Hello,

We fit out data centres and need a 100G QSFP28 active optical cable: a plug for good on each end of a 10 m fibre cable, joining switches and servers in and between racks. We expect to take 100,000 cables a year. This is a mid-priced product. Cost matters, but a plug that fails in a live rack costs us more.

Each plug must follow SFF-8661, to fit a standard QSFP cage. The inserted section is 18.35 x 8.5 mm, with 29.6 mm from the cage stop to the latch. The contact card is 16.4 mm wide and 1.0 mm thick, with 38 contacts to SFF-8679. Ports sit side by side at 19 mm pitch. Outside the cage a plug may be 10.5 mm high at most, and no more than 125 mm long overall with everything on it. The two plugs together, without cable, should stay under 80 g.

The link carries four lanes each way at 25.78 Gb/s. The host supplies 3.3 V and allows 2.5 W a plug. The face under the host's heat sink can be anywhere from 0 to 70 °C. The plugs sit among other radio-sensitive equipment, so the housing has to be well shielded.

Technicians push a plug in until it clicks and take it out from the aisle with one hand, without tools, with the rack running and both neighbouring ports occupied. That should take no more than 30 N, and the latch must reset by itself. A 90 N pull on the cable must neither free the plug nor disturb the light path. Behind the ports our cables are led round at a radius of 35 mm.

You make optical modules, so you know the work. We understand that your toolroom builds moulds with two side slides at most, and that final assembly is by hand, so nothing should need adjusting once the optics are aligned.

Regards

## Design

**What the cage fixes and what the cable does to it**

The standards fix the nose, the card and the latch shoulders. What is left is the inside and the part behind the cage. Four loads matter: 90 N on the cable, 30 N on the release, 2.5 W of heat with the outer face already at 70 °C, and hot plugging between occupied ports. At two plugs a cable, most pieces run at 200,000 a year, which pays for dies and moulds.

**A shell that can be loaded from above**

A one-piece sleeve would have few seams, but board, fibres and latch would go in blind from the end. I split the shell at 6.2 mm above its underside instead. The base carries everything, and the cover closes it.

Folded sheet would be light, but it has no depth for screw threads, spring troughs and stop pockets. Aluminium castings would weigh less than half as much as zinc, but zinc fills thin walls better and wears its dies less. A solid zinc block of this size would weigh 64.5 x 18.35 x 8.5 mm x 6.6 g/cm³ = 66 g, against 40 g allowed, so the shell is hollowed to a 0.8 mm floor (0.65 mm under the label) and a 0.7 mm front roof. Both halves are nickel plated.

Four screws would be the usual closure. At the nose the side wall is only 1.6 mm thick and an M1.6 head is 3 mm across, so two toes on the cover wedge under hooks in the base there, with 0.03 mm of bite. Two M1.6 x 8 screws close the rear. The hooks and toes take two side slides in each casting die, which is the toolroom's limit.

A conductive silicone strand runs along both walls and across the cable anchor. It is 0.6 mm square, squeezed to 0.45 mm. With the lapped seams it closes the shield.

**Letting go with one straight pull**

A swinging bail is familiar, but it would rise out of the 10.5 mm height as it turns. A straight slider stays inside the plug's outline. It is one piece of 0.4 mm stainless strip: two arms in side grooves, joined by a bridge over the cable.

The cage's flaps stand behind shoulders 33.8 mm from the tip. Near the tip of each arm a cam climbs 1.1 mm in 3.0 mm, about 20 degrees. Pulled back 2.4 mm, its crest stands 9.15 mm from the middle, while the shoulder's square face ends at 8.875 mm. That is 0.275 mm over, or 0.175 mm with the 0.1 mm side play taken up. The arm bends a little more under the flap, so a bevel on the shoulder's edge helps the flap out. Lugs 1.6 mm long in 4.0 mm pockets set the stroke, and after that the pull draws out the whole plug.

The cable fills the middle, so two springs lie beside it. With 0.3 mm wire, a 1.7 mm mean diameter and 11 working turns, each gives 70,000 x 0.3⁴ / (8 x 1.7³ x 11) = 1.3 N/mm. Compressed by 1.0 mm at rest and 3.4 mm when pulled, the pair gives 2.6 and 8.9 N.

The tab is TPU, moulded through holes in the slider, so it needs no fitting work. It is 18.7 mm wide, leaving 0.3 mm between neighbours.

**Turning the light once**

The lasers and photodiodes lie flat on the board and work upwards, while the fibres arrive level. Standing the dies on edge would put a corner into every fast signal path. A clear moulded block does the turn instead: small lenses over the dies, a 45 degree face that reflects totally, and lenses before the fibres. It is aligned once and glued, and the glue line keeps dust off the dies.

Gluing fibres straight to the block would save parts, but one broken fibre would scrap a finished board. A bought MT ferrule on two moulded posts lets cable and board be finished separately. A spring clip holds the two together, with an estimated 9.5 N.

The driver and receiver chips sit 0.15 mm from their arrays, so short bond wires join them directly.

**Two ways out for 2.5 W**

The chips' heat leaves easily through the underside of the board, but the host's heat sink lies on the opposite face. I use both sides. Below, a 7 x 8.6 mm pad is squeezed from 1.0 to 0.75 mm on a pedestal of the base. At 7.5 W/mK, 0.75 / (7.5 x 60 mm²) gives 1.7 K/W, or 4 K if all the heat went that way. Above, two ribs of the cover reach down beside the lens block to 0.2 mm from the board, with gel between.

The pad also presses the board up against posts on the cover. A card 0.1 mm thicker or thinner still fits, at 35 or 15% squeeze.

**Keeping 90 N off the fibres**

Glue on the jacket alone would creep. A zinc anchor takes the pull: a copper ring crimps the yarn and jacket onto it, and its flange sits in a slot of the base. The flange bears on about 13 mm², so 90 N gives 7 MPa. The anchor's tail, at its yarn grooves, has 4.7 mm² and sees 19 MPa.

The fibres are potted inside the anchor and bow by 1.4 mm over the 18.5 mm to the ferrule. That leaves about 0.25 mm of slack for play. The price is a tight bend, estimated at 10 mm and 8 mm at the end of the tolerances, so the fibre must be a grade rated for 7.5 mm. A slotted TPE boot covers the crimp and eases the cable's bend.

**Making and buying**

Base, cover and anchor are hot-chamber zinc castings, with draft and pockets open along the pull. The slider comes off a progressive die and the clip off a multi-slide, so each keeps one thickness. Tab, boot and lens block are injection moulded, and the gasket is pressed. The crimp ring is cut from tube and the springs are coiled. Pad and label are cut on steel-rule dies. The board is to have six layers, with 100 ohm pairs for the lanes, a controller and a transistor that ramps the supply when a plug goes in live. So far the model shows only its outline, chips and optics; the rest has to be laid out and shown to fit. Chips, dies, ferrule, cable, screws, epoxy and gel are bought.

**Order of assembly**

1. Fit the chips and arrays to the board, align and glue the lens block.
2. Thread boot, ring and anchor on the cable, finish the ferrule, crimp, pot the fibres in a jig that sets their slack, and push the boot home.
3. Put the ferrule on its posts and add the clip.
4. Lay pad, board, anchor and boot in the base, then the springs.
5. Wipe the slider's arms with dry lubricant and drop it in with its tab.
6. Dispense the gel, hook in the cover with its gasket, swing it down and drive the screws.
7. Label, program and test.

Nothing is adjusted after step 1.

**Check against the brief**

The model that follows still lacks the board's circuit and the two changes called for below, under temperature and release force; all must be in it before any tool is cut.

- Cage and card sizes: met, drawn to the standard values of 18.35 x 8.5 mm, 29.6 mm from stop to shoulder and a 16.4 x 1.0 mm card.
- 38 contacts to SFF-8679: open, not drawn yet; they come with the board's layout.
- 19 mm pitch: met at 18.7 mm, with little to spare.
- Height: met, 9.5 mm over the grip ribs.
- Length: met, 110.8 mm, or 113.2 mm with the tab pulled.
- Mass: met by estimate, 70 g for the pair.
- Four lanes at 25.78 Gb/s: to be tested.
- 2.5 W: to be tested. Driver 1.2, receiver 1.0 and lasers 0.05 W leave 0.25 W for the rest of the board.
- Plugging in with the rack running: to be tested, once the supply transistor is on the board.
- 0 to 70 °C: to be tested. I estimate 84.5 °C at the lasers' seat against the 85 °C I allow, the thinnest margin in the design. It would be 87 °C if the cage's floor and walls took no heat. The brief promises only the face under the heat sink, so the board must get a copper inlay under chips and arrays, sized to take at least 4 K off that figure and so leave 2 K in hand; it makes the board dearer. Its gain has to be measured with the cage's floor and walls insulated.
- Shielding: to be tested.
- Release under 30 N: to be tested. I estimate 14 to 21 N with 5 N on the cable, but 28 to 32 N if the lubricant is gone, which could miss. The cage's flap force is assumed. The cams on the slider's arms must get a baked-on PTFE coating, on both faces, beneath the wiped lubricant, proved to keep the pull under 30 N when the wipe has worn off; it adds a step before the tab is moulded. The rest of each arm stays uncoated, so that the cage's shielding fingers still meet bare steel.
- Click: the cage's flaps spring in behind the shoulders; to be tested in a cage.
- Latch reset: 2.6 N remains at the front stop; to be tested with worn lubricant.
- 90 N on the cable: to be tested. The anchor and its seat are lightly stressed, but the crimp, the latch shoulders and the cage's flaps have to be proved.
- 35 mm cable radius: the cable allows 30 mm. The boot's slots close only at about 20 mm, so its stiffness has to hold the radius; to be tested.
- No tools, one hand: met by the straight pull.
- Two side slides, and nothing to adjust once the optics are aligned: met.
- Cost: not costed. Tools, board and optics have to be priced before release, with the inlay and the coating.

design.py (build123d, millimetres) builds the pieces and their assembly, and ends with product, the parts list, where each made piece names the folder of its shop programs. Its other words: bodies: what moves as one, the first standing still; joins: how the copies of a body hold; joints: a tree, each at 0 in the pose drawn; flexible: thin and springy; stops: copies that meet at the end of a range; springs: their two ends; cables: drawn only; order: each copy with the way it comes from, and how far; show: about six seconds of the product at work; set: formed after fitting; yearly: how many are made in a year; spec: the ratings, loads, sizes and flows of such a product; tools: tool points with their payload.

FILE: design.py
"""100G QSFP28 active optical cable: two like plugs on 10 m of fibre cable."""
import math

from build123d import *

# In a plug, x runs from the tip to the cable and z from the label side to the heat-sink side.

# Faces that mate with a QSFP cage and its connector (SFF-8661)
WIDTH, HEIGHT = 18.35, 8.5
STOP_X, RECESS_Z = 4.2, 7.1  # the cage's roof tab meets the stop face
SHOULDER_X = STOP_X + 29.6  # the cage's flaps drop in behind the shoulders
LEAD_OUT, LEAD_ANGLE = 0.3, 30  # a flap that the cam has lifted rides out over the shoulder's bevel
LEAD_IN = 0.4  # chamfers that find the cage's mouth and spread its flaps
CARD_X, CARD_Z, CARD_W, CARD_T = STOP_X - 2.5, 2.25, 16.4, 1.0
HALF, AXIS, BOARD_TOP = WIDTH / 2, HEIGHT / 2, CARD_Z + CARD_T
OUT = HALF + 1

# Housing, outside
LENGTH, STEP_X, STEP_H = 64.5, 57.0, 0.5
SEAM_Z, SKIRT_Z, SKIRT_Y = 6.2, 5.35, 8.45
EDGE_R, DRAFT = 0.3, 0.5
MOUTH_X, LIP_X, LIP_Y, LIP_T = 7.6, 1.5, 7.2, 0.65
RECESS_Y, KEYWAY_X, KEYWAY_Y, WINDOW = 8.4, 21.2, 7.1, 1.8
SCREW_X, SCREW_Y, HEAD_Z = 52.8, 6.3, 8.4
SCREW_D, SCREW_PITCH, SCREW_L, HEAD_D, HEAD_H = 1.6, 0.35, 8.0, 3.0, 0.96  # DIN 965
HEAD_RIM = HEAD_H - (HEAD_D - SCREW_D) / 2
RIB_X, RIB_PITCH, RIB_W, RIB_H, RIB_LENGTHS = 58.0, 1.2, 0.7, 0.25, (3.0, 4.4, 5.8, 7.2, 8.6)
LABEL_X, LABEL_L, LABEL_W, LABEL_R, LABEL_T, LABEL_SINK = 26.4, 28.0, 13.8, 1.0, 0.1, 0.15

# Housing, inside
FLOOR_Z, CEILING_Z, ROOT_R, CORE_DRAFT, PLAY = 0.8, 7.8, 0.4, 2.0, 0.1
ROOM_X, ROOM_Y, VAULT_Y = 8.8, 7.6, 6.0
WAIST_X, WAIST_Y = 27.8, 6.7
BOSS_X, BOSS_Y, REAR_X = 50.8, 4.8, 63.6
TOE_X, TOE_Z, HOOK_Z = 9.7, 3.45, 4.3
TOE_BITE, RELIEF_X, RELIEF = 0.03, 23.0, 0.15  # the hooks spring the cover's nose down over the relieved walls
SWING, SWING_SLIDE = 5, 1.2  # the cover hooks in at this angle and over this way
KEY_X, KEY_D, POST_XS = 21.0, 2.0, (10.9, 26.6)
LEDGES = ((8.0, 11.7, 6.6), (19.0, 27.2, 6.1))
LEDGE_Z = CARD_Z - PLAY  # room for the thickest card; the thermal pad holds it up against the posts

# Slider
STROKE = 2.4
SHEET, BEND_R, CORNER_R = 0.4, 0.4, 0.2
ARM_X, ARM_H, CAM_H = 35.2, 3.7, 1.5
LUG_X, LUG_L, LUG_H = 39.5, 1.6, 6.0
KEEL_L, KEEL_H = 1.0, 0.8  # runs behind a lip of the base, so that the arm cannot splay
CAM_X, TUCK = 30.5, 0.5  # the tip turns in, clear of the cage's mouth
HOOK_L, HOOK_ANGLE = 0.75, 60  # a hook inside the tab shares the pull with the stud
ARM_Y, DEEP_Y, EAR_Y = 8.95, 7.85, 8.1
# The arm's straights. From hollow to crest a 20 degree cam lifts the cage's flap
CREST, HOLLOW, FLANK, EAR = (31.1, 31.9), (34.9, 36.6), (39.0, 53.2), (54.4, 69.2)
ARM_PATH = [(CAM_X, ARM_Y - TUCK),
            *((x, y) for span, y in ((CREST, ARM_Y), (HOLLOW, DEEP_Y), (FLANK, ARM_Y), (EAR, EAR_Y)) for x in span),
            (EAR[1] + HOOK_L / math.tan(math.radians(HOOK_ANGLE)), EAR_Y + HOOK_L)]
ARM_TOP = [(ARM_X, CAM_H / 2), (ARM_X, ARM_H / 2), (LUG_X, ARM_H / 2), (LUG_X, LUG_H / 2),
           (LUG_X + LUG_L, LUG_H / 2), (LUG_X + LUG_L, ARM_H / 2)]  # x, distance from the axis
ARM_BOTTOM = [ARM_TOP[0], (ARM_X, ARM_H / 2 + KEEL_H), (ARM_X + KEEL_L, ARM_H / 2 + KEEL_H), (ARM_X + KEEL_L, ARM_H / 2), *ARM_TOP[2:]]
GROOVE_Y, GROOVE_Z = ARM_Y - SHEET / 2 - PLAY, AXIS - ARM_H / 2 - PLAY

# Bridge, spring fingers and springs
BRIDGE_X0, BRIDGE_X1, BRIDGE_Z = 57.2, 59.2, 6.6  # pulled to its stop, the bridge stays clear of the boot's collar
FINGER_X, FINGER_W, FINGER_KNEE, FINGER_Z, FINGER_LEAD = 56.6, 1.2, 4.0, 3.2, 0.4
FINGER_PATH = [(BRIDGE_X1, BRIDGE_Z + SHEET / 2), (FINGER_X - SHEET / 2, BRIDGE_Z + SHEET / 2),
               (FINGER_X - SHEET / 2, FINGER_KNEE), (FINGER_X - SHEET / 2 - FINGER_LEAD, FINGER_Z)]
SPRING_D, SPRING_WIRE, SPRING_FREE, SPRING_Y, SPRING_Z = 2.0, 0.3, 8.0, 6.4, 5.2  # the pair gives 2.6 N at rest and 8.9 N pulled
SPRING_L = REAR_X - FINGER_X
SPRING_LAND = 1.1  # the cover comes down only over each spring's fixed end

# Pull tab, from its studs on the plug's axis
STUD_X, STUD_D, STUD_HEAD_D, STUD_HEAD_L = 66.8, 2.0, 3.1, 1.6
TAB_Y, TAB_END, TAB_R, TAB_EDGE_R = 9.35, 44.0, 6.5, 0.3
RING_X, RING_Y, BAR_R = 27.0, 8.9, 18.0
EYE_X, EYE_L, EYE_W = 35.3, 11.2, 13.0
TAB_SIDE = [(-1.8, -2.4, 2.4), (5.5, -2.4, 2.6), (12.5, 2.0, 4.0), (30.0, 3.3, 4.7),
            (36.5, 1.9, 3.3), (TAB_END + 0.5, 3.0, 4.4)]  # x, underside, top

# Boot, from the housing's rear face
CABLE_D = 3.0
BLOCK_L, BLOCK_W, BLOCK_H, BLOCK_R = 16.0, 11.0, 8.0, 1.2
BOOT_L, ROOT_D, TIP_D = 45.5, 7.6, 4.8
SLOTS, SLOT_X, SLOT_PITCH, SLOT_W, SLOT_FLOOR, SLOT_FALL = 9, 19.5, 2.7, 0.8, 2.55, 0.05
NECK_W, NECK_H, COLLAR_W, COLLAR_H, COLLAR_L = 6.8, 5.7, 8.8, 6.7, 1.5

# Cable anchor, from its inner end, and crimp ring
ANCHOR_X, SHANK_D, SHANK_L, TAIL_D, TAIL_L = 53.5, 3.7, 8.0, 3.1, 4.5
SPIGOT_D, SPIGOT_L, SPIGOT_BARB = 2.5, 4.5, 0.1  # it carries the jacket from inside
ANCHOR_L = SHANK_L + TAIL_L + SPIGOT_L
FUNNEL_D, THROAT_D, POTTING_X = 2.5, 1.2, 5.0
FLANGE_X, FLANGE_L, FLANGE_SIDE, FLANGE_TOP = 1.0, 1.2, 5.6, 1.9
CRADLE_X = ANCHOR_X + 3.4
GROOVE_XS, GROOVE_W, BITE = (9.2, 10.9), 0.8, 0.15
CRIMP_D, CRIMP_L = 4.0, TAIL_L + SPIGOT_L

# Shielding gasket, along both walls, round the screws and over the anchor's flange
GASKET_D, GASKET_SQUEEZE, GASKET_SEAT = 0.6, 0.15, 0.9  # drawn free
GASKET_PATH = [(11.6, 8.0), (28.1, 8.0), (29.0, 7.1), (42.5, 7.1), (43.5, 7.9), (53.5, 7.9), (ANCHOR_X + FLANGE_X + FLANGE_L / 2, 6.3)]
GASKET_TOP = SEAM_Z + GASKET_D - GASKET_SQUEEZE

# Board, bare dies and optics
BOARD_Y, BOARD_END = 7.3, 30.0
DIE_X, DIE_Y, DIE_L, DIE_H = 26.0, 1.0, 0.3, 0.15
CHIP_Y, CHIP_L, CHIP_W, CHIP_H, CHIP_GAP = 1.4, 2.0, 2.6, 0.2, 0.15  # each chip lies against its array
CHIP_X = DIE_X - DIE_L / 2 - CHIP_GAP - CHIP_L / 2
BOND_REACH = 0.4  # from a chip's edge to its lands on the board
LANE_LANDS = [(CHIP_X - CHIP_L / 2 - BOND_REACH, CHIP_Y + (6 - k) * 0.2) for k in range(13)]  # four pairs between grounds
SIDE_LANDS = [(CHIP_X + (k - 3) * 0.3, CHIP_Y + CHIP_W / 2 + BOND_REACH) for k in range(7)]  # control and supply
PAD_X, PAD_L, PAD_W, PAD_R, PAD_T, PAD_SQUEEZE = 25.8, 7.0, 8.6, 0.5, 1.0, 0.25  # drawn free
HEAT_X0, HEAT_X1, HEAT_Y, HEAT_W = PAD_X - PAD_L / 2, PAD_X + PAD_L / 2, 4.85, 1.6  # a rib of the cover on each side of the lens block
GEL_T = 0.2  # between each of these ribs and the board
LENS_X, LENS_W, LENS_H, LENS_WALL, BEAM_H, BARB = 21.8, 9.0, 3.4, 1.0, 1.8, 0.2
LENSLET_D, DIE_LENS_R, FIBRE_LENS_R = 0.24, 0.25, 0.35  # dies and fibres lie near the foci, for an index of 1.64
DIE_ROOM, POST_L = 0.55, 1.5
WELL_W, WELL_H, WELL_DEPTH = 3.4, 1.0, 0.6
BEAM_Z = BOARD_TOP + BEAM_H

# MT ferrule (IEC 61754-5), of whose twelve holes the outer four on each side are used, and its clip
MT_W, MT_H, MT_L, MT_BOOT_L = 6.4, 2.5, 8.0, 2.0
MT_COLLAR_W, MT_COLLAR_H, MT_COLLAR_L = 7.0, 3.0, 2.0
MT_HOLE_D, MT_PIN_D, MT_PIN_PITCH, FIBRE_PITCH = 0.7, 0.698, 4.6, 0.25
FIBRE_BOW = 1.4  # slack between ferrule and potting takes up the play of board and anchor, in bend-insensitive fibre
SIDES = (-1, 1)
FIBRE_YS = [side * (DIE_Y + (k - 1.5) * FIBRE_PITCH) for side in SIDES for k in range(4)]
CLIP_T, CLIP_R, CLIP_W, CLIP_H, CLIP_LIP = 0.25, 1.0, 8.0, 2.4, 1.0
CLIP_LEAN, CLIP_FLARE, CLIP_PRELOAD = 27, 25, 0.55  # drawn free; fitted, it presses with 9.5 N
CLIP_SPAN, CLIP_FORK, CLIP_FORK_X = BOARD_END + MT_L - LENS_X, 4.2, 6.5


def both_sides(half):
    """A closed outline from its half on +y."""
    return [*((x, -y) for x, y in half), *reversed(half)]


def oblong(x0, x1, y0, y1):
    return [(x0, y0), (x1, y0), (x1, y1), (x0, y1)]


def boss(outline, z0, z1, taper=0, pair=False, mode=Mode.ADD):
    """Extrudes a plan outline from z0 to z1, narrowing by taper; pair repeats it on -y."""
    with BuildSketch(Plane.XY.offset(z0)) as plan:
        Polygon(*outline, align=None)
    solid = extrude(plan.sketch, abs(z1 - z0), dir=(0, 0, math.copysign(1, z1 - z0)), taper=taper, mode=mode)
    if pair:
        mirror(solid, Plane.XZ, mode=mode)


def pocket(outline, z0, z1, taper=0, pair=False):
    boss(outline, z0, z1, taper, pair, Mode.SUBTRACT)


def profile(outline, y0, y1, mode=Mode.ADD):
    """Extrudes an outline in x and z from y0 to y1, on both sides of the plug."""
    with BuildSketch(Plane.XZ.offset(-y0)) as side:
        Polygon(*outline, align=None)
    mirror(extrude(side.sketch, y1 - y0, dir=(0, 1, 0), mode=mode), Plane.XZ, mode=mode)


def strip(path, thickness, radius, plane=Plane.XY):
    """The edge face of a sheet that is bent along a path."""
    with BuildSketch(plane) as edge:
        with BuildLine():
            FilletPolyline(*path, radius=radius + thickness / 2)
        trace(line_width=thickness)
    return edge.sketch


def along_x(x, z=0):
    return Plane.YZ.offset(x).shift_origin((x, 0, z))


def grip_ribs(z, way):
    """An arrowhead of ribs for the thumb that pushes the plug home."""
    for k, length in enumerate(RIB_LENGTHS):
        x = RIB_X + k * RIB_PITCH
        boss(oblong(x - RIB_W / 2, x + RIB_W / 2, -length / 2, length / 2), z, z + way * RIB_H, 10)


def neck_opening():
    with Locations((LENGTH, 0, AXIS)):
        Box(3, NECK_W, NECK_H, mode=Mode.SUBTRACT)


def lead_in(x, edge, way=1, size=LEAD_IN):
    """The corner that a chamfer takes off a front edge; way points out of the metal."""
    return [(x - 1, edge - way * (size + 1)), (x + size + 1, edge + way), (x - 1, edge + way)]


LUG_POCKET = oblong(LUG_X, LUG_X + LUG_L + STROKE, GROOVE_Y, OUT)  # its ends stop the slider
HOLLOW_Y = GROOVE_Y - ARM_Y + DEEP_Y


def bevel(y):
    """The shoulder's bevel, from y in to its square face."""
    return [(SHOULDER_X - (y - HALF + LEAD_OUT) / math.tan(math.radians(LEAD_ANGLE)), y), (SHOULDER_X, HALF - LEAD_OUT)]


def make_base():
    ear_y, flange_x, slit = GROOVE_Y - ARM_Y + EAR_Y, ANCHOR_X + FLANGE_X, FINGER_W / 2 + PLAY
    with BuildPart() as base:
        boss(oblong(MOUTH_X, LENGTH, -HALF, HALF), 0, SEAM_Z, DRAFT)
        fillet(base.faces().sort_by(Axis.Z)[0].edges().filter_by(Axis.X), EDGE_R)
        pocket(lead_in(MOUTH_X, HALF), 0, SEAM_Z, pair=True)
        profile(lead_in(MOUTH_X, 0, -1, EDGE_R), LIP_Y, OUT, Mode.SUBTRACT)
        boss(oblong(LIP_X, MOUTH_X + 1, -LIP_Y, LIP_Y), 0, LIP_T)
        fillet(base.edges().filter_by(Axis.Z).group_by(Axis.X)[0], EDGE_R)
        profile(lead_in(LIP_X, 0, -1, EDGE_R), 0, OUT, Mode.SUBTRACT)
        # rooms for the board and for the boot's collar
        pocket(both_sides([(ROOM_X, ROOM_Y), (WAIST_X, ROOM_Y), (WAIST_X + 0.9, WAIST_Y), (BOSS_X, WAIST_Y),
                           (BOSS_X, BOSS_Y), (ANCHOR_X, BOSS_Y)]), SEAM_Z, FLOOR_Z, CORE_DRAFT)
        pocket(oblong(CRADLE_X, REAR_X, -COLLAR_W / 2 - 0.2, COLLAR_W / 2 + 0.2), SEAM_Z, FLOOR_Z, 1)
        fillet(base.edges().filter_by_position(Axis.Z, FLOOR_Z - 0.01, FLOOR_Z + 0.01), ROOT_R)
        neck_opening()
        # the wall between them cradles the anchor, and a slot keeps its flange from pulling out or turning
        with BuildSketch(along_x(ANCHOR_X - 1, SEAM_Z)):
            SlotCenterToCenter(2 * (SEAM_Z - AXIS), SHANK_D + PLAY, rotation=90)
        extrude(amount=CRADLE_X - ANCHOR_X + 2, mode=Mode.SUBTRACT)
        pocket(oblong(flange_x - PLAY, flange_x + FLANGE_L + PLAY, -FLANGE_SIDE / 2 - PLAY, FLANGE_SIDE / 2 + PLAY),
               SEAM_Z, AXIS - FLANGE_SIDE / 2, DRAFT + 0.3)
        # the card passes over the front wall; ledges and keys locate the board
        pocket(oblong(MOUTH_X - 1, ROOM_X + 1, -ROOM_Y, ROOM_Y), SEAM_Z, LEDGE_Z - PLAY, 1)
        for x0, x1, y in LEDGES:
            boss(oblong(x0, x1, y, ROOM_Y + 0.5), FLOOR_Z, LEDGE_Z, CORE_DRAFT, True)
        with BuildSketch(Plane.XY.offset(LEDGE_Z)):
            with Locations((KEY_X, BOARD_Y), (KEY_X, -BOARD_Y)):
                Circle((KEY_D - PLAY) / 2)
        extrude(amount=CARD_T + 0.5, taper=1)
        # a pedestal takes the dies' heat from the pad, and a rib backs the ferrule against knocks
        boss(oblong(PAD_X - PAD_L / 2 - 0.2, PAD_X + PAD_L / 2 + 0.2, -PAD_W / 2 - 0.2, PAD_W / 2 + 0.2),
             FLOOR_Z, CARD_Z - PAD_T + PAD_SQUEEZE, CORE_DRAFT)
        boss(oblong(BOARD_END + MT_L - 1.5, BOARD_END + MT_L - 0.5, -MT_COLLAR_W / 2, MT_COLLAR_W / 2),
             FLOOR_Z, BEAM_Z - MT_COLLAR_H / 2 - 1.5 * PLAY, CORE_DRAFT)
        # hooks for the cover's toes, the relief behind them, and the lap for its skirt
        pocket(oblong(MOUTH_X - 1, ROOM_X + PLAY, -OUT, OUT), SEAM_Z, BOARD_TOP)
        profile(oblong(ROOM_X, TOE_X + 2 * PLAY, BOARD_TOP, HOOK_Z), ROOM_Y - 0.5, OUT, Mode.SUBTRACT)
        pocket(oblong(ROOM_X, TOE_X + SWING_SLIDE + 0.5, -OUT, OUT), SEAM_Z, SKIRT_Z - PLAY)
        pocket(oblong(ROOM_X, RELIEF_X, -OUT, OUT), SEAM_Z, SEAM_Z - RELIEF)
        pocket(oblong(ROOM_X, SHOULDER_X, SKIRT_Y - PLAY / 2, OUT), SEAM_Z, SKIRT_Z - PLAY, pair=True)
        # grooves for the slider's arms: their front ends are the latch shoulders
        pocket([*bevel(OUT), (SHOULDER_X, HOLLOW_Y), (HOLLOW[1] + STROKE, HOLLOW_Y), (FLANK[0] + STROKE, GROOVE_Y),
                (FLANK[1] - PLAY, GROOVE_Y), (EAR[0] - PLAY, ear_y), (LENGTH + 1, ear_y), (LENGTH + 1, OUT)],
               SEAM_Z, GROOVE_Z, DRAFT + 0.2, True)
        pocket(oblong(CAM_X - 3 * PLAY, SHOULDER_X + 1, HOLLOW_Y, OUT), SEAM_Z, AXIS - CAM_H / 2 - PLAY, DRAFT + 0.2, True)
        pocket(oblong(ARM_X - 2 * PLAY, ARM_X + KEEL_L + STROKE + 2 * PLAY, HOLLOW_Y, DEEP_Y + SHEET / 2 + 1.5 * PLAY),
               SEAM_Z, GROOVE_Z - KEEL_H, DRAFT + 0.2, True)
        pocket(LUG_POCKET, GROOVE_Z, AXIS - LUG_H / 2 - PLAY, pair=True)
        # each trough holds its spring squeezed; the finger comes down a slit ahead of it, and its bent tip takes the spring over
        pocket(oblong(FINGER_X - FINGER_LEAD / 2, REAR_X, SPRING_Y - SPRING_D / 2 - PLAY, OUT),
               SEAM_Z, SPRING_Z - math.sqrt((SPRING_D + PLAY) ** 2 / 4 - slit ** 2), DRAFT, True)
        pocket(oblong(FINGER_X - SHEET - FINGER_LEAD - PLAY, REAR_X, SPRING_Y - slit, SPRING_Y + slit), SEAM_Z, FINGER_Z - 2 * PLAY, DRAFT, True)
        with BuildSketch():
            with Locations((LABEL_X, 0)):
                RectangleRounded(LABEL_L + 0.4, LABEL_W + 0.4, LABEL_R + 0.2)
        extrude(amount=LABEL_SINK, mode=Mode.SUBTRACT)
        grip_ribs(0, -1)
        with Locations((SCREW_X, SCREW_Y, SEAM_Z), (SCREW_X, -SCREW_Y, SEAM_Z)):
            Hole(SCREW_D / 2)
    return base.part

def make_cover():
    with BuildPart() as cover:
        boss(oblong(0, LENGTH, -HALF, HALF), SEAM_Z, HEIGHT + STEP_H, DRAFT)
        pocket(oblong(-1, STEP_X, -OUT, OUT), HEIGHT, HEIGHT + 1)
        fillet(cover.edges().filter_by(Axis.X).filter_by_position(Axis.Z, HEIGHT, HEIGHT + STEP_H), EDGE_R)
        # recess for the cage's stop, keyway and windows
        pocket([(-1, -RECESS_Y), (STOP_X, -RECESS_Y), (STOP_X, KEYWAY_Y), (KEYWAY_X, KEYWAY_Y),
                (KEYWAY_X, RECESS_Y), (-1, RECESS_Y)], HEIGHT, RECESS_Z)
        fillet(cover.edges().filter_by(Axis.Y).filter_by_position(Axis.X, 1, STOP_X + 1).sort_by(Axis.Z)[-1], EDGE_R)
        pocket(oblong(STOP_X - WINDOW, STOP_X, KEYWAY_Y - WINDOW, KEYWAY_Y), RECESS_Z, SEAM_Z, pair=True)
        pocket(lead_in(0, HALF), SEAM_Z, HEIGHT, pair=True)
        profile(lead_in(0, HEIGHT), 0, OUT, Mode.SUBTRACT)
        # rooms over the board, the slider's bridge and the boot's collar
        pocket(both_sides([(ROOM_X, VAULT_Y), (HEAT_X0, VAULT_Y), (HEAT_X0, HEAT_Y), (HEAT_X1, HEAT_Y), (HEAT_X1, VAULT_Y),
                           (BOSS_X - 0.5, VAULT_Y), (BOSS_X - 0.5, BOSS_Y - 0.8), (ANCHOR_X, BOSS_Y - 0.8)]),
               SEAM_Z, CEILING_Z, CORE_DRAFT)
        finger, bridge_end = FINGER_X - SHEET - 2 * PLAY, REAR_X - SPRING_LAND
        pocket(both_sides([(CRADLE_X, BOSS_Y + 0.5), (finger, BOSS_Y + 0.5), (finger, SKIRT_Y), (bridge_end, SKIRT_Y),
                           (bridge_end, COLLAR_W / 2 + 0.2), (REAR_X, COLLAR_W / 2 + 0.2)]), SEAM_Z, CEILING_Z, CORE_DRAFT)
        fillet(cover.edges().filter_by_position(Axis.Z, CEILING_Z - 0.01, CEILING_Z + 0.01), ROOT_R)
        neck_opening()
        # the gasket's groove, shallower where the base's walls are relieved
        seat = strip(both_sides(GASKET_PATH), GASKET_SEAT, GASKET_D, Plane.XY.offset(SEAM_Z))
        extrude(seat, GASKET_TOP - RELIEF - SEAM_Z, dir=(0, 0, 1), mode=Mode.SUBTRACT)
        extrude(split(seat, Plane.YZ.offset(RELIEF_X), mode=Mode.PRIVATE), GASKET_TOP - SEAM_Z, dir=(0, 0, 1), mode=Mode.SUBTRACT)
        # front wall with its two toes, and posts on the board
        boss(oblong(MOUTH_X, ROOM_X, -HALF, HALF), SEAM_Z, TOE_Z)
        pocket(lead_in(MOUTH_X, HALF), SEAM_Z, TOE_Z, pair=True)
        profile([(ROOM_X, TOE_Z), (TOE_X, TOE_Z), (TOE_X, HOOK_Z - PLAY), (TOE_X - 2 * PLAY, HOOK_Z + TOE_BITE), (ROOM_X, HOOK_Z + TOE_BITE)],
                ROOM_Y, HALF)
        for x in POST_XS:
            boss(oblong(x - 0.6, x + 0.6, BOARD_Y - 1, BOARD_Y), SEAM_Z, BOARD_TOP, 1, True)
        # two ribs lead the dies' heat up to the face that the cage's heat sink lies on
        boss(oblong(HEAT_X0, HEAT_X1, HEAT_Y, HEAT_Y + HEAT_W), SEAM_Z, BOARD_TOP + GEL_T, 1, True)
        # skirts: the front ones end in the latch shoulders, the rear ones shut the slider in
        boss([(ROOM_X, ROOM_Y), (TOE_X, ROOM_Y), (TOE_X + 0.8, SKIRT_Y), (CAM_X, SKIRT_Y), (CAM_X, HALF), (ROOM_X, HALF)],
             SEAM_Z, SKIRT_Z, pair=True)
        boss([*bevel(HALF), (SHOULDER_X, HOLLOW_Y + 1.5 * PLAY), (CAM_X, HOLLOW_Y + 1.5 * PLAY), (CAM_X, HALF)],
             SEAM_Z, AXIS + CAM_H / 2 + PLAY, pair=True)
        boss(oblong(STEP_X, LENGTH, SKIRT_Y, HALF), SEAM_Z, GROOVE_Z + PLAY, DRAFT, True)
        pocket(LUG_POCKET, SEAM_Z, AXIS + LUG_H / 2 + PLAY, pair=True)
        grip_ribs(HEIGHT + STEP_H, 1)
        with Locations(*((SCREW_X, side * SCREW_Y, HEAD_Z - HEAD_RIM + PLAY) for side in SIDES)):
            CounterSinkHole(SCREW_D / 2 + PLAY, HEAD_D / 2 + PLAY, counter_sink_angle=90)
    return cover.part


def make_gasket():
    with BuildPart() as gasket:
        with BuildLine() as path:
            FilletPolyline(*both_sides(GASKET_PATH), radius=GASKET_D + GASKET_SEAT / 2)
        with BuildSketch(Plane(path.wire() @ 0, x_dir=(0, 0, 1), z_dir=path.wire() % 0)):
            RectangleRounded(GASKET_D, GASKET_D, GASKET_D / 3)
        sweep(path=path.wire())
    return gasket.part


def make_slider():
    middle, tip, end = BRIDGE_Z + SHEET / 2, (CAM_X - 1, CAM_H / 2), (EAR[1] + 1, ARM_H / 2)
    with BuildPart() as slider:
        extrude(strip(ARM_PATH, SHEET, BEND_R), HEIGHT, dir=(0, 0, 1))
        with BuildSketch(Plane.XZ.shift_origin((0, 0, AXIS))) as arm:
            Polygon(*((x, -z) for x, z in (tip, *ARM_BOTTOM, end)), end, *reversed(ARM_TOP), tip, align=None)
            fillet(arm.vertices(), CORNER_R)
            with Locations((STUD_X, 0)):
                Circle(STUD_D / 2, mode=Mode.SUBTRACT)
        extrude(amount=OUT, both=True, mode=Mode.INTERSECT)
        half_bridge = strip([(EAR_Y, AXIS), (EAR_Y, middle), (0, middle)], SHEET, BEND_R, Plane.YZ.offset(BRIDGE_X0))
        extrude(half_bridge, BRIDGE_X1 - BRIDGE_X0, dir=(1, 0, 0))
        extrude(strip(FINGER_PATH, SHEET, BEND_R, Plane.XZ.offset(-SPRING_Y)), FINGER_W / 2, both=True)
        mirror(about=Plane.XZ)
    return slider.part


def make_pull_tab():
    slider, start = make_slider().moved(Pos(-STUD_X, 0, -AXIS)), TAB_SIDE[0][0] - 1
    with BuildPart() as tab:
        with BuildSketch() as plan:
            Polygon(*both_sides([(start, TAB_Y), (RING_X + 1, RING_Y + 0.4), (RING_X + 5, RING_Y - 0.4),
                                 (TAB_END, RING_Y + 0.3)]), align=None)
            fillet(plan.vertices().filter_by_position(Axis.X, RING_X, TAB_END), TAB_R)
            with BuildSketch(mode=Mode.SUBTRACT) as gap:
                Polygon(*both_sides([(start, EAR_Y), (RING_X + 3, EAR_Y - 0.2)]), align=None)
                with Locations((RING_X + BAR_R, 0)):
                    Circle(BAR_R, mode=Mode.SUBTRACT)
                fillet(gap.vertices().group_by(Axis.X)[-1], 2.2)
            with Locations((EYE_X, 0)):
                RectangleRounded(EYE_L, EYE_W, EYE_L / 2 - 0.3, mode=Mode.SUBTRACT)
        extrude(amount=HEIGHT, both=True)
        with BuildSketch(Plane.XZ) as side:
            Polygon(*((x, low) for x, low, _ in TAB_SIDE), *((x, top) for x, _, top in reversed(TAB_SIDE)), align=None)
            fillet(side.vertices().filter_by_position(Axis.X, 0, TAB_END), 8)
            fillet(side.vertices().group_by(Axis.X)[0], 2)
        extrude(amount=OUT, both=True, mode=Mode.INTERSECT)
        flanks = tab.faces().filter_by(lambda face: abs(face.normal_at().Z) < 0.01 and face.center().X > start + 2)
        rims = [edge for face in flanks for edge in face.edges()]
        fillet([edge for edge in rims if rims.count(edge) == 1], TAB_EDGE_R)
        # a stud runs through each ear of the slider and ends in a head
        with BuildSketch(Plane.XZ.offset(-EAR_Y)):
            Circle(STUD_HEAD_D / 2)
        mirror(extrude(amount=STUD_HEAD_L + SHEET / 2), Plane.XZ)
        fillet(tab.edges().filter_by_position(Axis.X, -2, 2).filter_by_position(Axis.Y, 1 - EAR_Y, EAR_Y - 1), 0.5)
        add(slider, mode=Mode.SUBTRACT)
    return tab.part


def boot_bore():
    """The half section of the bore: wide over anchor and crimp ring, then close on the jacket."""
    front, step = REAR_X - COLLAR_L - LENGTH, ANCHOR_X + ANCHOR_L + 0.5 - LENGTH
    return [(front, 0), (front, CRIMP_D / 2 + 0.05), (step, CRIMP_D / 2), (step + 2, CABLE_D / 2 + 0.1),
            (BOOT_L, CABLE_D / 2), (BOOT_L, 0)]


def make_boot():
    with BuildPart() as boot:
        for x, length, w, h, r in ((0, BLOCK_L, BLOCK_W, BLOCK_H, BLOCK_R), (0, REAR_X - LENGTH, NECK_W, NECK_H, 0.5),
                                   (REAR_X - LENGTH, -COLLAR_L, COLLAR_W, COLLAR_H, 0.5)):
            with BuildSketch(along_x(x)):
                RectangleRounded(w, h, r)
            extrude(amount=length)
        fillet(boot.faces().sort_by(Axis.X)[-1].edges(), 0.5)
        with BuildSketch():
            Polygon((BLOCK_L - 1, 0), (BLOCK_L - 1, ROOT_D / 2), (BOOT_L, TIP_D / 2), (BOOT_L, 0), align=None)
        revolve(axis=Axis.X)
        fillet(boot.faces().sort_by(Axis.X)[-1].edges(), 0.4)
        with BuildSketch():
            Polygon(*boot_bore(), align=None)
        revolve(axis=Axis.X, mode=Mode.SUBTRACT)
        # pairs of slots, crossed in turn, let the taper bend both ways
        for k in range(SLOTS):
            with Locations(along_x(SLOT_X + k * SLOT_PITCH)):
                with PolarLocations(SLOT_FLOOR - k * SLOT_FALL, 2, start_angle=90 * k):
                    Box(ROOT_D, ROOT_D, SLOT_W, align=(Align.MIN, Align.CENTER, Align.CENTER), mode=Mode.SUBTRACT)
    return boot.part


def anchor_bore():
    """The half section of the funnel that gathers the fibres."""
    return [(0, 0), (0, FUNNEL_D / 2), (SHANK_L, THROAT_D / 2 + 0.1), (ANCHOR_L, THROAT_D / 2), (ANCHOR_L, 0)]


def make_anchor():
    step, tail, spigot = SHANK_L + TAIL_L, TAIL_D / 2, SPIGOT_D / 2
    with BuildPart() as anchor:
        with BuildSketch():
            Polygon((0, 0), (ANCHOR_L, 0), (ANCHOR_L, spigot), (ANCHOR_L - 1, spigot + SPIGOT_BARB), (ANCHOR_L - 1, spigot),
                    (step, spigot), (step - 0.4, tail), (SHANK_L, tail), (SHANK_L, SHANK_D / 2), (0, SHANK_D / 2), align=None)
            with Locations(*((x, tail - BITE) for x in GROOVE_XS)):  # the yarn is crimped into these grooves
                Rectangle(GROOVE_W, 1, align=Align.MIN, mode=Mode.SUBTRACT)
        revolve(axis=Axis.X)
        with BuildSketch(along_x(FLANGE_X)):
            with Locations((0, FLANGE_TOP)):
                RectangleRounded(FLANGE_SIDE, FLANGE_SIDE / 2 + FLANGE_TOP, EDGE_R, align=(Align.CENTER, Align.MAX))
        extrude(amount=FLANGE_L)
        with BuildSketch():
            Polygon(*anchor_bore(), align=None)
        revolve(axis=Axis.X, mode=Mode.SUBTRACT)
    return anchor.part


def make_potting():
    """Epoxy in the anchor's throat holds the fibres, so that no pull on the cable reaches the ferrule."""
    with BuildPart() as potting:
        with BuildSketch():
            Polygon(*anchor_bore(), align=None)
            split(bisect_by=Plane.YZ.offset(POTTING_X))
        revolve(axis=Axis.X)
    return potting.part


def tube(outer, bore, length):
    with BuildPart() as piece:
        with BuildSketch():
            Circle(outer / 2)
            Circle(bore / 2, mode=Mode.SUBTRACT)
        extrude(amount=length)
    return piece.part


def make_crimp_ring():
    """As crimped: two beads press the yarn into the anchor's grooves, and a third presses the jacket onto the barbed spigot."""
    beads = [*((x - SHANK_L + GROOVE_W / 2, GROOVE_W - 2 * PLAY, BITE) for x in GROOVE_XS), (TAIL_L + SPIGOT_L / 2 - 0.3, 2.0, SPIGOT_BARB)]
    with BuildPart() as ring:
        with BuildSketch(Plane.XZ):
            Polygon(*oblong(TAIL_D / 2, CRIMP_D / 2, 0, CRIMP_L), align=None)
            for z, width, depth in beads:
                for d, mode in ((TAIL_D, Mode.ADD), (CRIMP_D, Mode.SUBTRACT)):
                    with Locations((d / 2, z)):
                        Rectangle(2 * depth, width, mode=mode)
        revolve(axis=Axis.Z)
    return ring.part


def make_spring():
    return tube(SPRING_D, SPRING_D - 2 * SPRING_WIRE, SPRING_L)


def make_board():
    with BuildPart() as board:
        with BuildSketch() as plan:
            Polygon(*both_sides([(CARD_X, CARD_W / 2 - 0.3), (CARD_X + 0.3, CARD_W / 2), (MOUTH_X - PLAY, CARD_W / 2), (MOUTH_X - PLAY, BOARD_Y),
                                 (WAIST_X - 0.4, BOARD_Y), (WAIST_X + 0.6, BOARD_Y - 1), (BOARD_END, BOARD_Y - 1)]), align=None)
            fillet([v for v in plan.vertices() if abs(v.X - MOUTH_X) < 1 and abs(v.Y) < ROOM_Y], 0.5)
            with Locations((KEY_X, BOARD_Y), (KEY_X, -BOARD_Y)):
                Circle(KEY_D / 2, mode=Mode.SUBTRACT)
        extrude(amount=CARD_T)
    return board.part


def lenslet(radius):
    with BuildPart() as cap:
        with Locations(Pos(0, 0, -math.sqrt(radius ** 2 - LENSLET_D ** 2 / 4)) * Rot(0, 90, 0)):
            Sphere(radius)
        split(bisect_by=Plane.XY)
    return cap.part


def make_lens_block():
    """Its origin lies on the board, between the two arrays."""
    front, face = LENS_X - DIE_X, BOARD_END - DIE_X
    with BuildPart() as lens:
        # the front overhangs, and the clip snaps in under it
        profile([(front, 0), (face, 0), (face, LENS_H), (front - BARB + 0.2, LENS_H), (front - BARB, LENS_H - 0.3),
                 (front, BEAM_H + 0.3)], 0, LENS_W / 2)
        draft(lens.faces().filter_by(Axis.Y), Plane.XY.offset(LENS_H), -1)
        # a sealed room for chips, arrays and bond wires
        room = LENS_W / 2 - LENS_WALL
        pocket(oblong(front + LENS_WALL, 1.0, -room, room), 0, DIE_ROOM, 5)
        # the 45 degree face turns the beams by total reflection
        low, rise = BEAM_H - 0.2, LENS_H - BEAM_H
        profile([(front + LENS_WALL + 0.1, low), (low - BEAM_H, low), (rise, LENS_H), (front + LENS_WALL, LENS_H)], 0, room - 0.3, Mode.SUBTRACT)
        with Locations((face, 0, BEAM_H)):
            Box(2 * WELL_DEPTH, WELL_W, WELL_H, mode=Mode.SUBTRACT)
        with BuildSketch(along_x(face, BEAM_H)):
            with GridLocations(MT_PIN_PITCH, 0, 2, 1):
                Circle(MT_PIN_D / 2)
        extrude(amount=POST_L)
        chamfer(lens.edges().group_by(Axis.X)[-1], 0.12)
        # a small lens over each die and one before each fibre
        for y in FIBRE_YS:
            with Locations(Pos(0, y, DIE_ROOM) * Rot(180, 0, 0)):
                add(lenslet(DIE_LENS_R))
            with Locations(Pos(face - WELL_DEPTH, y, BEAM_H) * Rot(0, 90, 0)):
                add(lenslet(FIBRE_LENS_R))
    return lens.part


def clip_path():
    """The middle line of the clip about the beam's axis: lip, knee, leg and back."""
    rounding = (CLIP_R + CLIP_T / 2) * (1 / math.cos(math.radians(CLIP_LEAN + CLIP_FLARE) / 2) - 1)
    knee = (CLIP_SPAN - CLIP_PRELOAD + CLIP_T) / 2 - rounding
    half = [(knee + CLIP_LIP * math.sin(math.radians(CLIP_FLARE)), -CLIP_LIP * math.cos(math.radians(CLIP_FLARE))),
            (knee, 0), (knee + CLIP_H * math.tan(math.radians(CLIP_LEAN)), CLIP_H)]
    return [*((-x, z) for x, z in half), *reversed(half)]


def make_ferrule_clip():
    with BuildPart() as clip:
        extrude(strip(clip_path(), CLIP_T, CLIP_R, Plane.XZ), CLIP_W / 2, both=True)
        pocket(oblong(CLIP_FORK_X, CLIP_SPAN, -CLIP_FORK / 2, CLIP_FORK / 2), -CLIP_H, 2 * CLIP_H)
    return clip.part


def flat(length, width, thickness, radius):
    with BuildPart() as piece:
        with BuildSketch():
            RectangleRounded(length, width, radius)
        extrude(amount=thickness)
    return piece.part


def make_thermal_pad():
    return flat(PAD_L, PAD_W, PAD_T, PAD_R)


def make_thermal_gel():
    return flat(PAD_L - 2 * PLAY, HEAT_W - 2 * PLAY, GEL_T, PAD_R)


def make_label():
    return flat(LABEL_L, LABEL_W, LABEL_T, LABEL_R)


def make_chip():
    return flat(CHIP_L, CHIP_W, CHIP_H, 0.02)


def make_array():
    return flat(DIE_L, 4 * FIBRE_PITCH, DIE_H, 0.02)


def make_ferrule():
    with BuildPart() as ferrule:
        for x0, x1, w, h in ((0, MT_L, MT_W, MT_H), (MT_L - MT_COLLAR_L, MT_L, MT_COLLAR_W, MT_COLLAR_H), (MT_L, MT_L + MT_BOOT_L, 3.8, 1.6)):
            boss(oblong(x0, x1, -w / 2, w / 2), -h / 2, h / 2)
        with BuildSketch(Plane.YZ):
            with GridLocations(MT_PIN_PITCH, 0, 2, 1):
                Circle(MT_HOLE_D / 2)
        extrude(amount=MT_L, mode=Mode.SUBTRACT)
    return ferrule.part


def make_screw():
    with BuildPart() as screw:
        with BuildSketch(Plane.XZ):
            Polygon((0, 0), (HEAD_D / 2, 0), (HEAD_D / 2, -HEAD_RIM), (SCREW_D / 2, -HEAD_H), (SCREW_D / 2, -SCREW_L),
                    (0, -SCREW_L), align=None)
        revolve(axis=Axis.Z)
        with BuildSketch():
            Circle(0.72)
            with PolarLocations(0.8, 6):
                Circle(0.28, mode=Mode.SUBTRACT)
        extrude(amount=-0.6, mode=Mode.SUBTRACT)
    return screw.part


NEAR = Pos(0, 0, RIB_H)
FAR = Pos(-41, 129, HEIGHT + STEP_H + RIB_H) * Rot(180, 0, 0)
PLUGS = {1: NEAR, 2: FAR}
COIL, COIL_INNER, COIL_OUTER = Pos(103.5, 66.5, 0) * Rot(0, 0, -15), (59, 43), (83, 60)
COIL_LAYERS = [
    (0, 1, 4.5), (0.2, 1, 1.5), (0.5, 1, 1.5), (0.8, 0.65, 1.5), (6.5, 0, 1.5), (6.9, 0, 4.7), (13.9, 0.95, 4.7),
    (14.2, 0.7, 7.7), (19.9, 0, 7.7), (20.2, 0, 10.7), (25.8, 0.6, 10.7), (26.1, 0.95, 8.5), (26.4, 1.1, 4.8)]


def at(n, x, y=0, z=AXIS):
    """Where a point of plug n lies."""
    return list((PLUGS[n] * Pos(x, y, z)).position)

def coil_point(turn):
    (t0, *a), (t1, *b) = next(((p, q) for p, q in zip(COIL_LAYERS, COIL_LAYERS[1:]) if turn <= q[0]), COIL_LAYERS[-2:])
    share, z = (u + (v - u) * (turn - t0) / (t1 - t0) for u, v in zip(a, b))
    long, short = (u + (v - u) * share for u, v in zip(COIL_INNER, COIL_OUTER))
    return (COIL * Pos(long * math.sin(math.tau * turn), short * math.cos(math.tau * turn), z)).position


def fibre(n, y):
    """From the ferrule, down through a slack bow, into the potting, where the eight lie in two rows."""
    x0, x1, row = BOARD_END + MT_L + MT_BOOT_L, ANCHOR_X + POTTING_X, (-1) ** FIBRE_YS.index(y) * FIBRE_PITCH / 2
    path = (x0, y, BEAM_Z), ((x0 + x1) / 2 + 1, 0.65 * y, (BEAM_Z + AXIS) / 2 - FIBRE_BOW), (x1, 0.4 * y, AXIS + row)
    return {"d": FIBRE_PITCH, "finish": "#d8e4ec plastic", "through": [["frame", at(n, *p), [1, 0, 0]] for p in path]}


def bond_wires(n):
    """Gold from each anode and cathode straight to its chip; aluminium, which bonds to the board's nickel-gold, from the chips to their lands."""
    def wire(metal, x, y, to):
        a, b, up = Vector(at(n, x, y, BOARD_TOP + CHIP_H)), Vector(at(n, *to)), PLUGS[n].z_axis.direction
        way = (b - a).normalized()
        return {"d": 0.025, "finish": metal, "through": [["frame", list(a), list(way + up)], ["frame", list(b), list(way - up)]]}

    reach = BOND_REACH + 0.1
    return [*(wire("gold", CHIP_X + CHIP_L / 2 - 0.1, y + pole, (DIE_X - 0.1, y + pole, BOARD_TOP + DIE_H)) for y in FIBRE_YS for pole in (-0.06, 0.06)),
            *(wire("aluminium", x + reach, side * y, (x, side * y, BOARD_TOP)) for x, y in LANE_LANDS for side in SIDES),
            *(wire("aluminium", x, side * (y - reach), (x, side * y, BOARD_TOP)) for x, y in SIDE_LANDS for side in SIDES)]


def cables():
    """The jacketed cable from spigot to spigot, the eight bare fibres that go on to each ferrule, and the bond wires."""
    tail, tip, out, back = ANCHOR_X + SHANK_L + TAIL_L, LENGTH + BOOT_L + 1, [1, 0, 0], [-1, 0, 0]
    turns = [k / 10 for k in range(round(10 * COIL_LAYERS[-1][0]) + 1)]
    coil = [["frame", list(coil_point(t)), list((coil_point(t + 0.01) - coil_point(t - 0.01)).normalized())] for t in turns]
    jacket = [["frame", at(2, tail), out], ["frame", at(2, tip), out], *coil, ["frame", at(1, tip), back], ["frame", at(1, tail), back]]
    return [{"d": CABLE_D, "finish": "#35b8b4 plastic", "through": jacket},
            *(fibre(n, y) for n in PLUGS for y in FIBRE_YS), *bond_wires(1), *bond_wires(2)]


def joins(n):
    # The dies are set in silver epoxy, and dots of silicone keep the gasket in its groove.
    # The ring grips the anchor through yarn and jacket, and pad and gel stick by their own tack
    gel = [[f"Thermal gel-{k}", f"Board-{n}", "glue"] for k in (2 * n - 1, 2 * n)]
    return gel + [[f"{a}-{n}", f"{b}-{n}", how] for a, b, how in (
        ("Pull tab", "Slider", "overmould"), ("Label", "Base", "glue"), ("Crimp ring", "Anchor", "crimp"), ("Potting", "Anchor", "glue"),
        ("Laser driver", "Board", "glue"), ("Receive amplifier", "Board", "glue"), ("Laser array", "Board", "glue"),
        ("Photodiode array", "Board", "glue"), ("Lens block", "Board", "glue"),
        ("Ferrule clip", "Lens block", "snap"), ("Thermal pad", "Base", "glue"), ("Gasket", "Cover", "glue"))]


def order(n):
    up = list(PLUGS[n].z_axis.direction)
    down, rear = [-v for v in up], [1, 0, 0]

    def put(*names, way=up, travel=12):
        return {"put": [f"{name}-{n}" for name in names], "from": way, "travel": travel}

    def put_both(name):
        return {"put": [f"{name}-{2 * n - 1}", f"{name}-{2 * n}"], "from": up, "travel": 12}

    swing = {"at": at(n, TOE_X, 0, HOOK_Z), "axis": list(PLUGS[n].y_axis.direction), "angle": -SWING}
    # The slider's arms get a wipe of dry lubricant. A jig sets the fibres' slack while the anchor is potted.
    # The cable is first threaded through boot, ring and anchor and glued in the ferrule; the tab is moulded on, not pushed on
    return [
        {"group": f"optics-{n}", "steps": [put("Board"), put("Laser driver"), put("Receive amplifier"),
                                           put("Laser array", "Photodiode array"), put("Lens block"), put("MT ferrule", way=rear), put("Ferrule clip")]},
        {"group": f"cable end-{n}", "steps": [put("Anchor"), put("Crimp ring", way=rear), {"put": [f"Potting-{n}"], "in_place": "poured"},
                                              put("Boot", way=rear, travel=20)]},
        {"group": f"latch-{n}", "steps": [put("Slider"), put("Pull tab", way=rear)]},
        {"group": f"lid-{n}", "steps": [put("Cover"), put("Gasket", way=down)]},
        put("Base"), put("Thermal pad"), put("@optics"), put("@cable end"), put_both("Spring"), put("@latch"),
        {"put": [f"Thermal gel-{k}" for k in (2 * n - 1, 2 * n)], "in_place": "poured"},
        {"put": [f"@lid-{n}"], "turn": swing, "path": [[-SWING_SLIDE, 0, 0], [12 * v for v in up]]},
        put_both("Screw"), put("Label", way=down)]


if __name__ == "__main__":
    def placed(piece, *places):
        return [plug * place * piece for plug in PLUGS.values() for place in places or [Pos()]]

    ALONG = Rot(0, 90, 0)
    assembly = Compound(children=[
        *placed(make_base()),  # Base
        *placed(make_cover()),  # Cover
        *placed(make_gasket(), Pos(0, 0, GASKET_TOP - GASKET_D / 2)),  # Gasket
        *placed(make_screw(), *(Pos(SCREW_X, side * SCREW_Y, HEAD_Z) for side in SIDES)),  # Screw
        *placed(make_label(), Pos(LABEL_X, 0, LABEL_SINK - LABEL_T)),  # Label
        *placed(make_slider()),  # Slider
        *placed(make_pull_tab(), Pos(STUD_X, 0, AXIS)),  # Pull tab
        *placed(make_spring(), *(Pos(FINGER_X, side * SPRING_Y, SPRING_Z) * ALONG for side in SIDES)),  # Spring
        *placed(make_boot(), Pos(LENGTH, 0, AXIS)),  # Boot
        *placed(make_anchor(), Pos(ANCHOR_X, 0, AXIS)),  # Anchor
        *placed(make_potting(), Pos(ANCHOR_X, 0, AXIS)),  # Potting
        *placed(make_crimp_ring(), Pos(ANCHOR_X + SHANK_L, 0, AXIS) * ALONG),  # Crimp ring
        *placed(make_board(), Pos(0, 0, CARD_Z)),  # Board
        *placed(make_chip(), Pos(CHIP_X, -CHIP_Y, BOARD_TOP)),  # Laser driver
        *placed(make_chip(), Pos(CHIP_X, CHIP_Y, BOARD_TOP)),  # Receive amplifier
        *placed(make_array(), Pos(DIE_X, -DIE_Y, BOARD_TOP)),  # Laser array
        *placed(make_array(), Pos(DIE_X, DIE_Y, BOARD_TOP)),
        *placed(make_thermal_pad(), Pos(PAD_X, 0, CARD_Z - PAD_T)),  # Thermal pad
        *placed(make_thermal_gel(), *(Pos(PAD_X, side * (HEAT_Y + HEAT_W / 2), BOARD_TOP) for side in SIDES)),  # Thermal gel
        *placed(make_lens_block(), Pos(DIE_X, 0, BOARD_TOP)),  # Lens block
        *placed(make_ferrule(), Pos(BOARD_END, 0, BEAM_Z)),  # MT ferrule
        *placed(make_ferrule_clip(), Pos(LENS_X + CLIP_SPAN / 2, 0, BEAM_Z)),  # Ferrule clip
    ])

product = {
    "name": "100G QSFP28 active optical cable, 10 m",
    "yearly": 100000,
    "pieces": {
        "Base": {"folder": "base", "material": "zinc", "finish": "nickel"},
        "Cover": {"folder": "cover", "material": "zinc", "finish": "nickel"},
        "Gasket": {"folder": "gasket", "material": "silicone", "finish": "grey rubber"},  # conductive, with nickel-graphite
        "Slider": {"folder": "slider", "material": "stainless steel 304", "finish": "stainless steel"},  # quarter-hard strip
        "Pull tab": {"folder": "pull_tab", "material": "TPU", "finish": "#e2b07c plastic"},  # a hard grade of 64 Shore D
        "Spring": {"folder": "spring", "material": "stainless steel 304", "finish": "stainless steel"},  # spring-hard wire
        "Boot": {"folder": "boot", "material": "TPE", "finish": "black rubber"},
        "Anchor": {"folder": "anchor", "material": "zinc", "finish": "nickel"},
        "Crimp ring": {"folder": "crimp_ring", "material": "copper", "finish": "copper", "set": True},
        "Board": {"folder": "board", "material": "FR4", "finish": "green plastic"},  # low-loss laminate
        "Lens block": {"folder": "lens_block", "material": "PPSU", "finish": "clear"},
        "Ferrule clip": {"folder": "ferrule_clip", "material": "stainless spring steel 301", "finish": "stainless steel", "flexible": True},
        "Thermal pad": {"folder": "thermal_pad", "material": "silicone", "finish": "grey rubber"},  # soft, ceramic-filled, 7.5 W/mK
        "Label": {"folder": "label", "material": "PET", "finish": "white plastic"},
        "Screw": {"bought": "DIN 965 M1.6x8 countersunk screw, six-lobe T5, stainless, with locking patch",
                  "material": "stainless steel 304", "finish": "stainless steel",
                  "threads": [{"male": True, "d": SCREW_D, "pitch": SCREW_PITCH, "from": [0, 0, -HEAD_H], "to": [0, 0, -SCREW_L]}]},
        "Potting": {"bought": "two-part epoxy resin, poured", "material": "epoxy", "finish": "black plastic", "grams": 0.02},
        "Thermal gel": {"bought": "insulating gap-filler gel, 6 W/mK, low outgassing, dispensed and cured in place",
                        "material": "silicone", "finish": "grey rubber", "grams": 0.006},
        "Laser driver": {"bought": "4 x 25 Gb/s laser driver chip with clock recovery, bare die 2.0 x 2.6, 3.3 V 1.2 W",
                         "finish": "dark grey plastic", "grams": 0.003},
        "Receive amplifier": {"bought": "4 x 25 Gb/s amplifier chip with clock recovery and photodiode bias, bare die 2.0 x 2.6, 3.3 V 1 W",
                              "finish": "dark grey plastic", "grams": 0.003},
        "Laser array": {"bought": "1 x 4 VCSEL die, 850 nm, 0.25 pitch, 0.05 W", "finish": "gold"},
        "Photodiode array": {"bought": "1 x 4 photodiode die, 850 nm, 0.25 pitch", "finish": "gold"},
        "MT ferrule": {"bought": "MT ferrule, 12 fibres, multimode, with boot", "material": "PPS-GF40", "finish": "black plastic", "grams": 0.25},
    },
    "bodies": {"frame": ["Base-1", "Base-2"], **{f"slider {n}": [f"Slider-{n}", f"Pull tab-{n}"] for n in PLUGS}},
    "joins": joins(1) + joins(2),
    "joints": [{"name": f"release {n}", "type": "slide", "on": "frame", "moves": f"slider {n}", "at": at(n, LUG_X),
                "axis": [1, 0, 0], "range": [0, STROKE]} for n in PLUGS],
    "stops": [{"joint": f"release {n}", "at": end, "between": [f"Slider-{n}", f"Base-{n}"]} for n in PLUGS for end in (0, STROKE)],
    "springs": [{"copy": f"Spring-{2 * n - 1 + k}", "from": [f"slider {n}", at(n, FINGER_X, side * SPRING_Y, SPRING_Z)],
                 "to": ["frame", at(n, REAR_X, side * SPRING_Y, SPRING_Z)]} for n in PLUGS for k, side in enumerate(SIDES)],
    "cables": cables(),
    "order": order(1) + order(2),
    "show": [{"move": {f"release {n}": to}, "seconds": seconds} for n in PLUGS for to, seconds in ((STROKE, 1.2), (STROKE, 0.8), (0, 1.0))],
    "spec": {"mates": [["Cover-1", "QSFP module"], ["Cover-2", "QSFP module"]],
             "swap": {"pull": [1, 0, 0], "grip": "Pull tab-1", "release": "release 1", "tools": False},
             "volts": 3.3, "watts": 5, "grams": 70,  # both plugs together, without the cable
             "loads": [{"joint": "release 1", "newtons": 30}, {"on": "Anchor-1", "newtons": 90, "way": [1, 0, 0]}]},
}
